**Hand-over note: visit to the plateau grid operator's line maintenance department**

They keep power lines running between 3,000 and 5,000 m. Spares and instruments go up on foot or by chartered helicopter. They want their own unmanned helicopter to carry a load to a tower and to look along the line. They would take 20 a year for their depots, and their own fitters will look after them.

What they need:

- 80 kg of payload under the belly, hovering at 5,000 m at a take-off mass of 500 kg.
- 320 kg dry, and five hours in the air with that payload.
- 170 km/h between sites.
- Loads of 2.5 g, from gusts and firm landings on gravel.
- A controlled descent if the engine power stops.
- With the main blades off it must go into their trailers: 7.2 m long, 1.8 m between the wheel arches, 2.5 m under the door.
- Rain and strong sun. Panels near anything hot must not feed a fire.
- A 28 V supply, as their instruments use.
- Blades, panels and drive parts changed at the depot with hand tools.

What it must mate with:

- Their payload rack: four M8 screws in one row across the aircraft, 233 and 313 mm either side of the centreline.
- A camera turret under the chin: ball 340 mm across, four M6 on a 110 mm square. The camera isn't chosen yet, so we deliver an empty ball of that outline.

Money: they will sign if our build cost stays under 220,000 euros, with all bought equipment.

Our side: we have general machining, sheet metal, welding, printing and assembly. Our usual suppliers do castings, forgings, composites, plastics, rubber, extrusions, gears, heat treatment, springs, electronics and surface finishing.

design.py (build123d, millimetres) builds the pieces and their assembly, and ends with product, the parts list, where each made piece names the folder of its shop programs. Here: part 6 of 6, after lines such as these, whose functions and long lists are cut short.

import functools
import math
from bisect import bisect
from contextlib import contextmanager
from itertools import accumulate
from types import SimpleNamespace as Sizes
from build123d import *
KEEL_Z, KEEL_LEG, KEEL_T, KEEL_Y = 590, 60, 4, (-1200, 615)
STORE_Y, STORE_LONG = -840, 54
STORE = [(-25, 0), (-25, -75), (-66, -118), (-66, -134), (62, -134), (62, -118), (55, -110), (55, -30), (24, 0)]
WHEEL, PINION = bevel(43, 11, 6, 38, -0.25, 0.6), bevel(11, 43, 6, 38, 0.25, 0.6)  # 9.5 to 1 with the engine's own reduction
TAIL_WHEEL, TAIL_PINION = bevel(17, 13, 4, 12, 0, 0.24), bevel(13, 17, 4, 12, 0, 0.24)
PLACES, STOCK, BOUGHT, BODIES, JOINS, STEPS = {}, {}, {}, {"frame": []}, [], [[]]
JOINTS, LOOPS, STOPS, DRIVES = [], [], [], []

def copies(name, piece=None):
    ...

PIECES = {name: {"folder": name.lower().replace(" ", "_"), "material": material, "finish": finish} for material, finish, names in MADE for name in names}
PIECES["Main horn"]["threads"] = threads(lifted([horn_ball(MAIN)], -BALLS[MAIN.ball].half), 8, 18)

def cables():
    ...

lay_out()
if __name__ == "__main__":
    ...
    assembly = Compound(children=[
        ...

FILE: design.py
        *copies("Bearing 81207 inner"),  # Bearing 81207 inner
        *copies("Bearing 81207 outer"),  # Bearing 81207 outer
        *copies("Shim 30"),  # Shim 30

        *copies("Bearing 6206 inner"),  # Bearing 6206 inner
        *copies("Bearing 6206 outer"),  # Bearing 6206 outer
        *copies("Grip nut M27"),  # Grip nut M27
        *copies("Spring pin 6x70"),  # Spring pin 6x70
        *copies("Thin nut M8"),  # Thin nut M8
        *copies("Rod end 8"),  # Rod end 8
        *copies("Rod end ball 8"),  # Rod end ball 8
        *copies("Rod end 8 high-angle"),  # Rod end 8 high-angle
        *copies("Rod end ball 8 high-angle"),  # Rod end ball 8 high-angle
        *copies("Mast cap"),  # Mast cap
        *copies("Button screw M4x10"),  # Button screw M4x10
        *copies("Button screw M5x10"),  # Button screw M5x10
        *copies("Core plug"),  # Core plug
        *copies("Grease plug"),  # Grease plug
        *copies("Bearing cushion"),  # Bearing cushion
        *copies("Rivet 5x9"),  # Rivet 5x9
        *copies("Button screw M5x30"),  # Button screw M5x30
        *copies("Button screw M5x35"),  # Button screw M5x35
        *copies("Guard plug"),  # Guard plug
        *copies("Screw M6x75"),  # Screw M6x75
        *copies("Screw M6x40"),  # Screw M6x40
        *copies("Key 4x32"),  # Key 4x32
        *copies("Drive pin 6x16"),  # Drive pin 6x16
        *copies("Circlip 25"),  # Circlip 25
        *copies("Teeter bush"),  # Teeter bush
        *copies("Bearing 61904 inner"),  # Bearing 61904 inner
        *copies("Bearing 61904 outer"),  # Bearing 61904 outer
        *copies("Bearing 81104 inner"),  # Bearing 81104 inner
        *copies("Bearing 81104 outer"),  # Bearing 81104 outer
        *copies("Shim 15"),  # Shim 15
        *copies("Bearing 6202 inner"),  # Bearing 6202 inner
        *copies("Bearing 6202 outer"),  # Bearing 6202 outer
        *copies("Grip nut M14"),  # Grip nut M14
        *copies("Dowel 8x36"),  # Dowel 8x36
        *copies("Set screw M6x10"),  # Set screw M6x10
        *copies("Screw M4x25"),  # Screw M4x25
        *copies("Stud M5x30"),  # Stud M5x30
        *copies("Thin nut M5"),  # Thin nut M5
        *copies("Rod end 5"),  # Rod end 5
        *copies("Rod end ball 5"),  # Rod end ball 5
        *copies("Screw M5x25"),  # Screw M5x25
        *copies("Set screw M5x10"),  # Set screw M5x10
        *copies("Fitted bolt 6x50"),  # Fitted bolt 6x50
        *copies("Tail servo"),  # Tail servo
        *copies("Tail servo rod"),  # Tail servo rod
        *copies("Servo plug"),  # Servo plug
        *copies("Washer M5"),  # Washer M5
        *copies("Screw M5x35"),  # Screw M5x35
        *copies("Patch aerial"),  # Patch aerial
        *copies("Radar altimeter"),  # Radar altimeter
        *copies("Cable saddle"),  # Cable saddle
        *copies("Insert M6"),  # Insert M6
        *copies("Screw M5x10"),  # Screw M5x10
        *copies("Position lamp"),  # Position lamp
        *copies("Insert M5"),  # Insert M5
        *copies("Cowl seal"),  # Cowl seal
        *copies("Beacon"),  # Beacon
        *copies("Pitot probe"),  # Pitot probe
        *copies("Set screw M12x30"),  # Set screw M12x30
        *copies("Fitted bolt 12x80"),  # Fitted bolt 12x80
        *copies("Nut M10"),  # Nut M10
    ])

    product = {
        "name": "AR500C unmanned helicopter",
        "yearly": 20,
        "pieces": PIECES | BOUGHT,
        "bodies": BODIES,
        "joins": JOINS,
        "joints": JOINTS,
        "loops": LOOPS,
        "stops": STOPS,
        "couples": [{"follows": "input", "drive": "main rotor", "ratio": WHEEL.teeth / PINION.teeth, "between": ["Main pinion-1", "Main wheel-1"]},
                    {"follows": "tail rotor", "drive": "input", "ratio": TAIL_WHEEL.teeth / TAIL_PINION.teeth, "between": ["Tail output shaft-1", "Tail input shaft-1"]},
                    {"follows": "engine", "drive": "input", "between": ["Lower pulley-1", "Upper pulley-1"], "belt": "Belt-1"},
                    {"follows": "idler", "drive": "engine", "between": ["Idler-1", "Lower pulley-1"], "belt": "Belt-1", "crossed": True}],
        "drives": DRIVES,
        # Fuel and store lie ahead of the mast, and bring the centre of gravity from 266 behind it to between 30 and 70. Without a store it takes the full tank
        # and lands with 30 kg of it: 145 to 230 behind, which the offset flap hinges trim with 3.7 to 5.5 of the 8 degrees of cyclic, and no ballast
        "tools": [{"on": "Store bracket-1", "at": [0, STORE_Y, KEEL_Z + STORE[3][1]], "payload_kg": 80}],
        "carries": [{"on": ["Store bracket-1", "Store bracket-2"], "newtons": 800}],
        "balances": True,
        "tolerances": {"together": [["Root ring", "Bulkhead"], ["Pedestal", "Deck"], ["Sump", "Deck"]]},  # their dowel holes are reamed through both at assembly
        # One rail: 28 V from the engine's 30 A generator, with the 24 V 14 Ah battery floating on it through the 40 A master breaker.
        # The generator's two 6 mm2 cores reach the rail through a 40 A fuse.
        # The starter's two 25 mm2 cores are dead until the flight computer closes the fused contactor beside the battery.
        # The power board fuses the rail for the servo controller (15 A at the peak) and flight computer (1.1 A), each by two feeds of which one is enough,
        # inertial unit (0.7 A), radio (2.2 A), pitot heater (1.5 A), radiator fans (4.3 A), cooler fans (4.3 A), gear oil pump (1.1 A), and lamps and beacon (0.4 A).
        # Each lead from the board has both cores. The generator carries the steady 26 A, and the battery the servos' peaks.
        # Two separate lanes each feed one half of the engine controller's ignition (0.75 A) and one fuel pump (1.8 A) through a relay's closed contact.
        # The stop switch under the shelf, or a contact of the flight computer, energises both relays to stop the engine: a broken wire, a blown stop fuse
        # or a dead computer leaves it running. The servos stay alive for autorotation.
        # The servo controller drives the three swashplate servos (3 A each), tail servo (2.2 A, orange cable), throttle servo (0.7 A) and belt
        # clutch (1.1 A); each cable carries its motor's phases and its position sensor. The engine controller reads the engine's loom, rotor
        # speed pickup, chip detector and gear oil temperature. The flight computer reads pitot tube, radar altimeter and fuel level, works the fuel valve,
        # and talks by RS422 to inertial unit, radio and both controllers.
        # Coaxial leads join the three satellite aerials to the inertial unit, and the rod and wire aerials to the radio.
        # Fuel, oil, coolant, charge air and pitot pressure run in hoses, which are listed with the cables and drawn without their clips
        "cables": cables(),
        "order": STEPS[0],
        "show": [{"move": {"throttle": 30, "main rotor": 120}, "seconds": 1},
                 {"move": {"servo 1": 12, "servo 2": 12, "servo 3": 12, "tail servo": -30, "main rotor": 360}, "seconds": 1.5, "steady": True},
                 {"move": {"servo 1": 16, "servo 2": 0, "servo 3": 0, "tail servo": 30, "main rotor": 600}, "seconds": 1.5, "steady": True},
                 {"move": {"servo 1": -8, "servo 2": -14, "servo 3": 2, "tail servo": 0, "throttle": -20, "main rotor": 840}, "seconds": 1.5, "steady": True}],
        # With frame, boom and blades of aluminium it weighs 365 kg dry, which leaves some 46 kg for fuel beside the store, oil and coolant
        "spec": {"grams": 320000, "volts": 28},  # 500 kg at take-off, less 80 kg of payload and an estimated 100 kg of fuel
    }
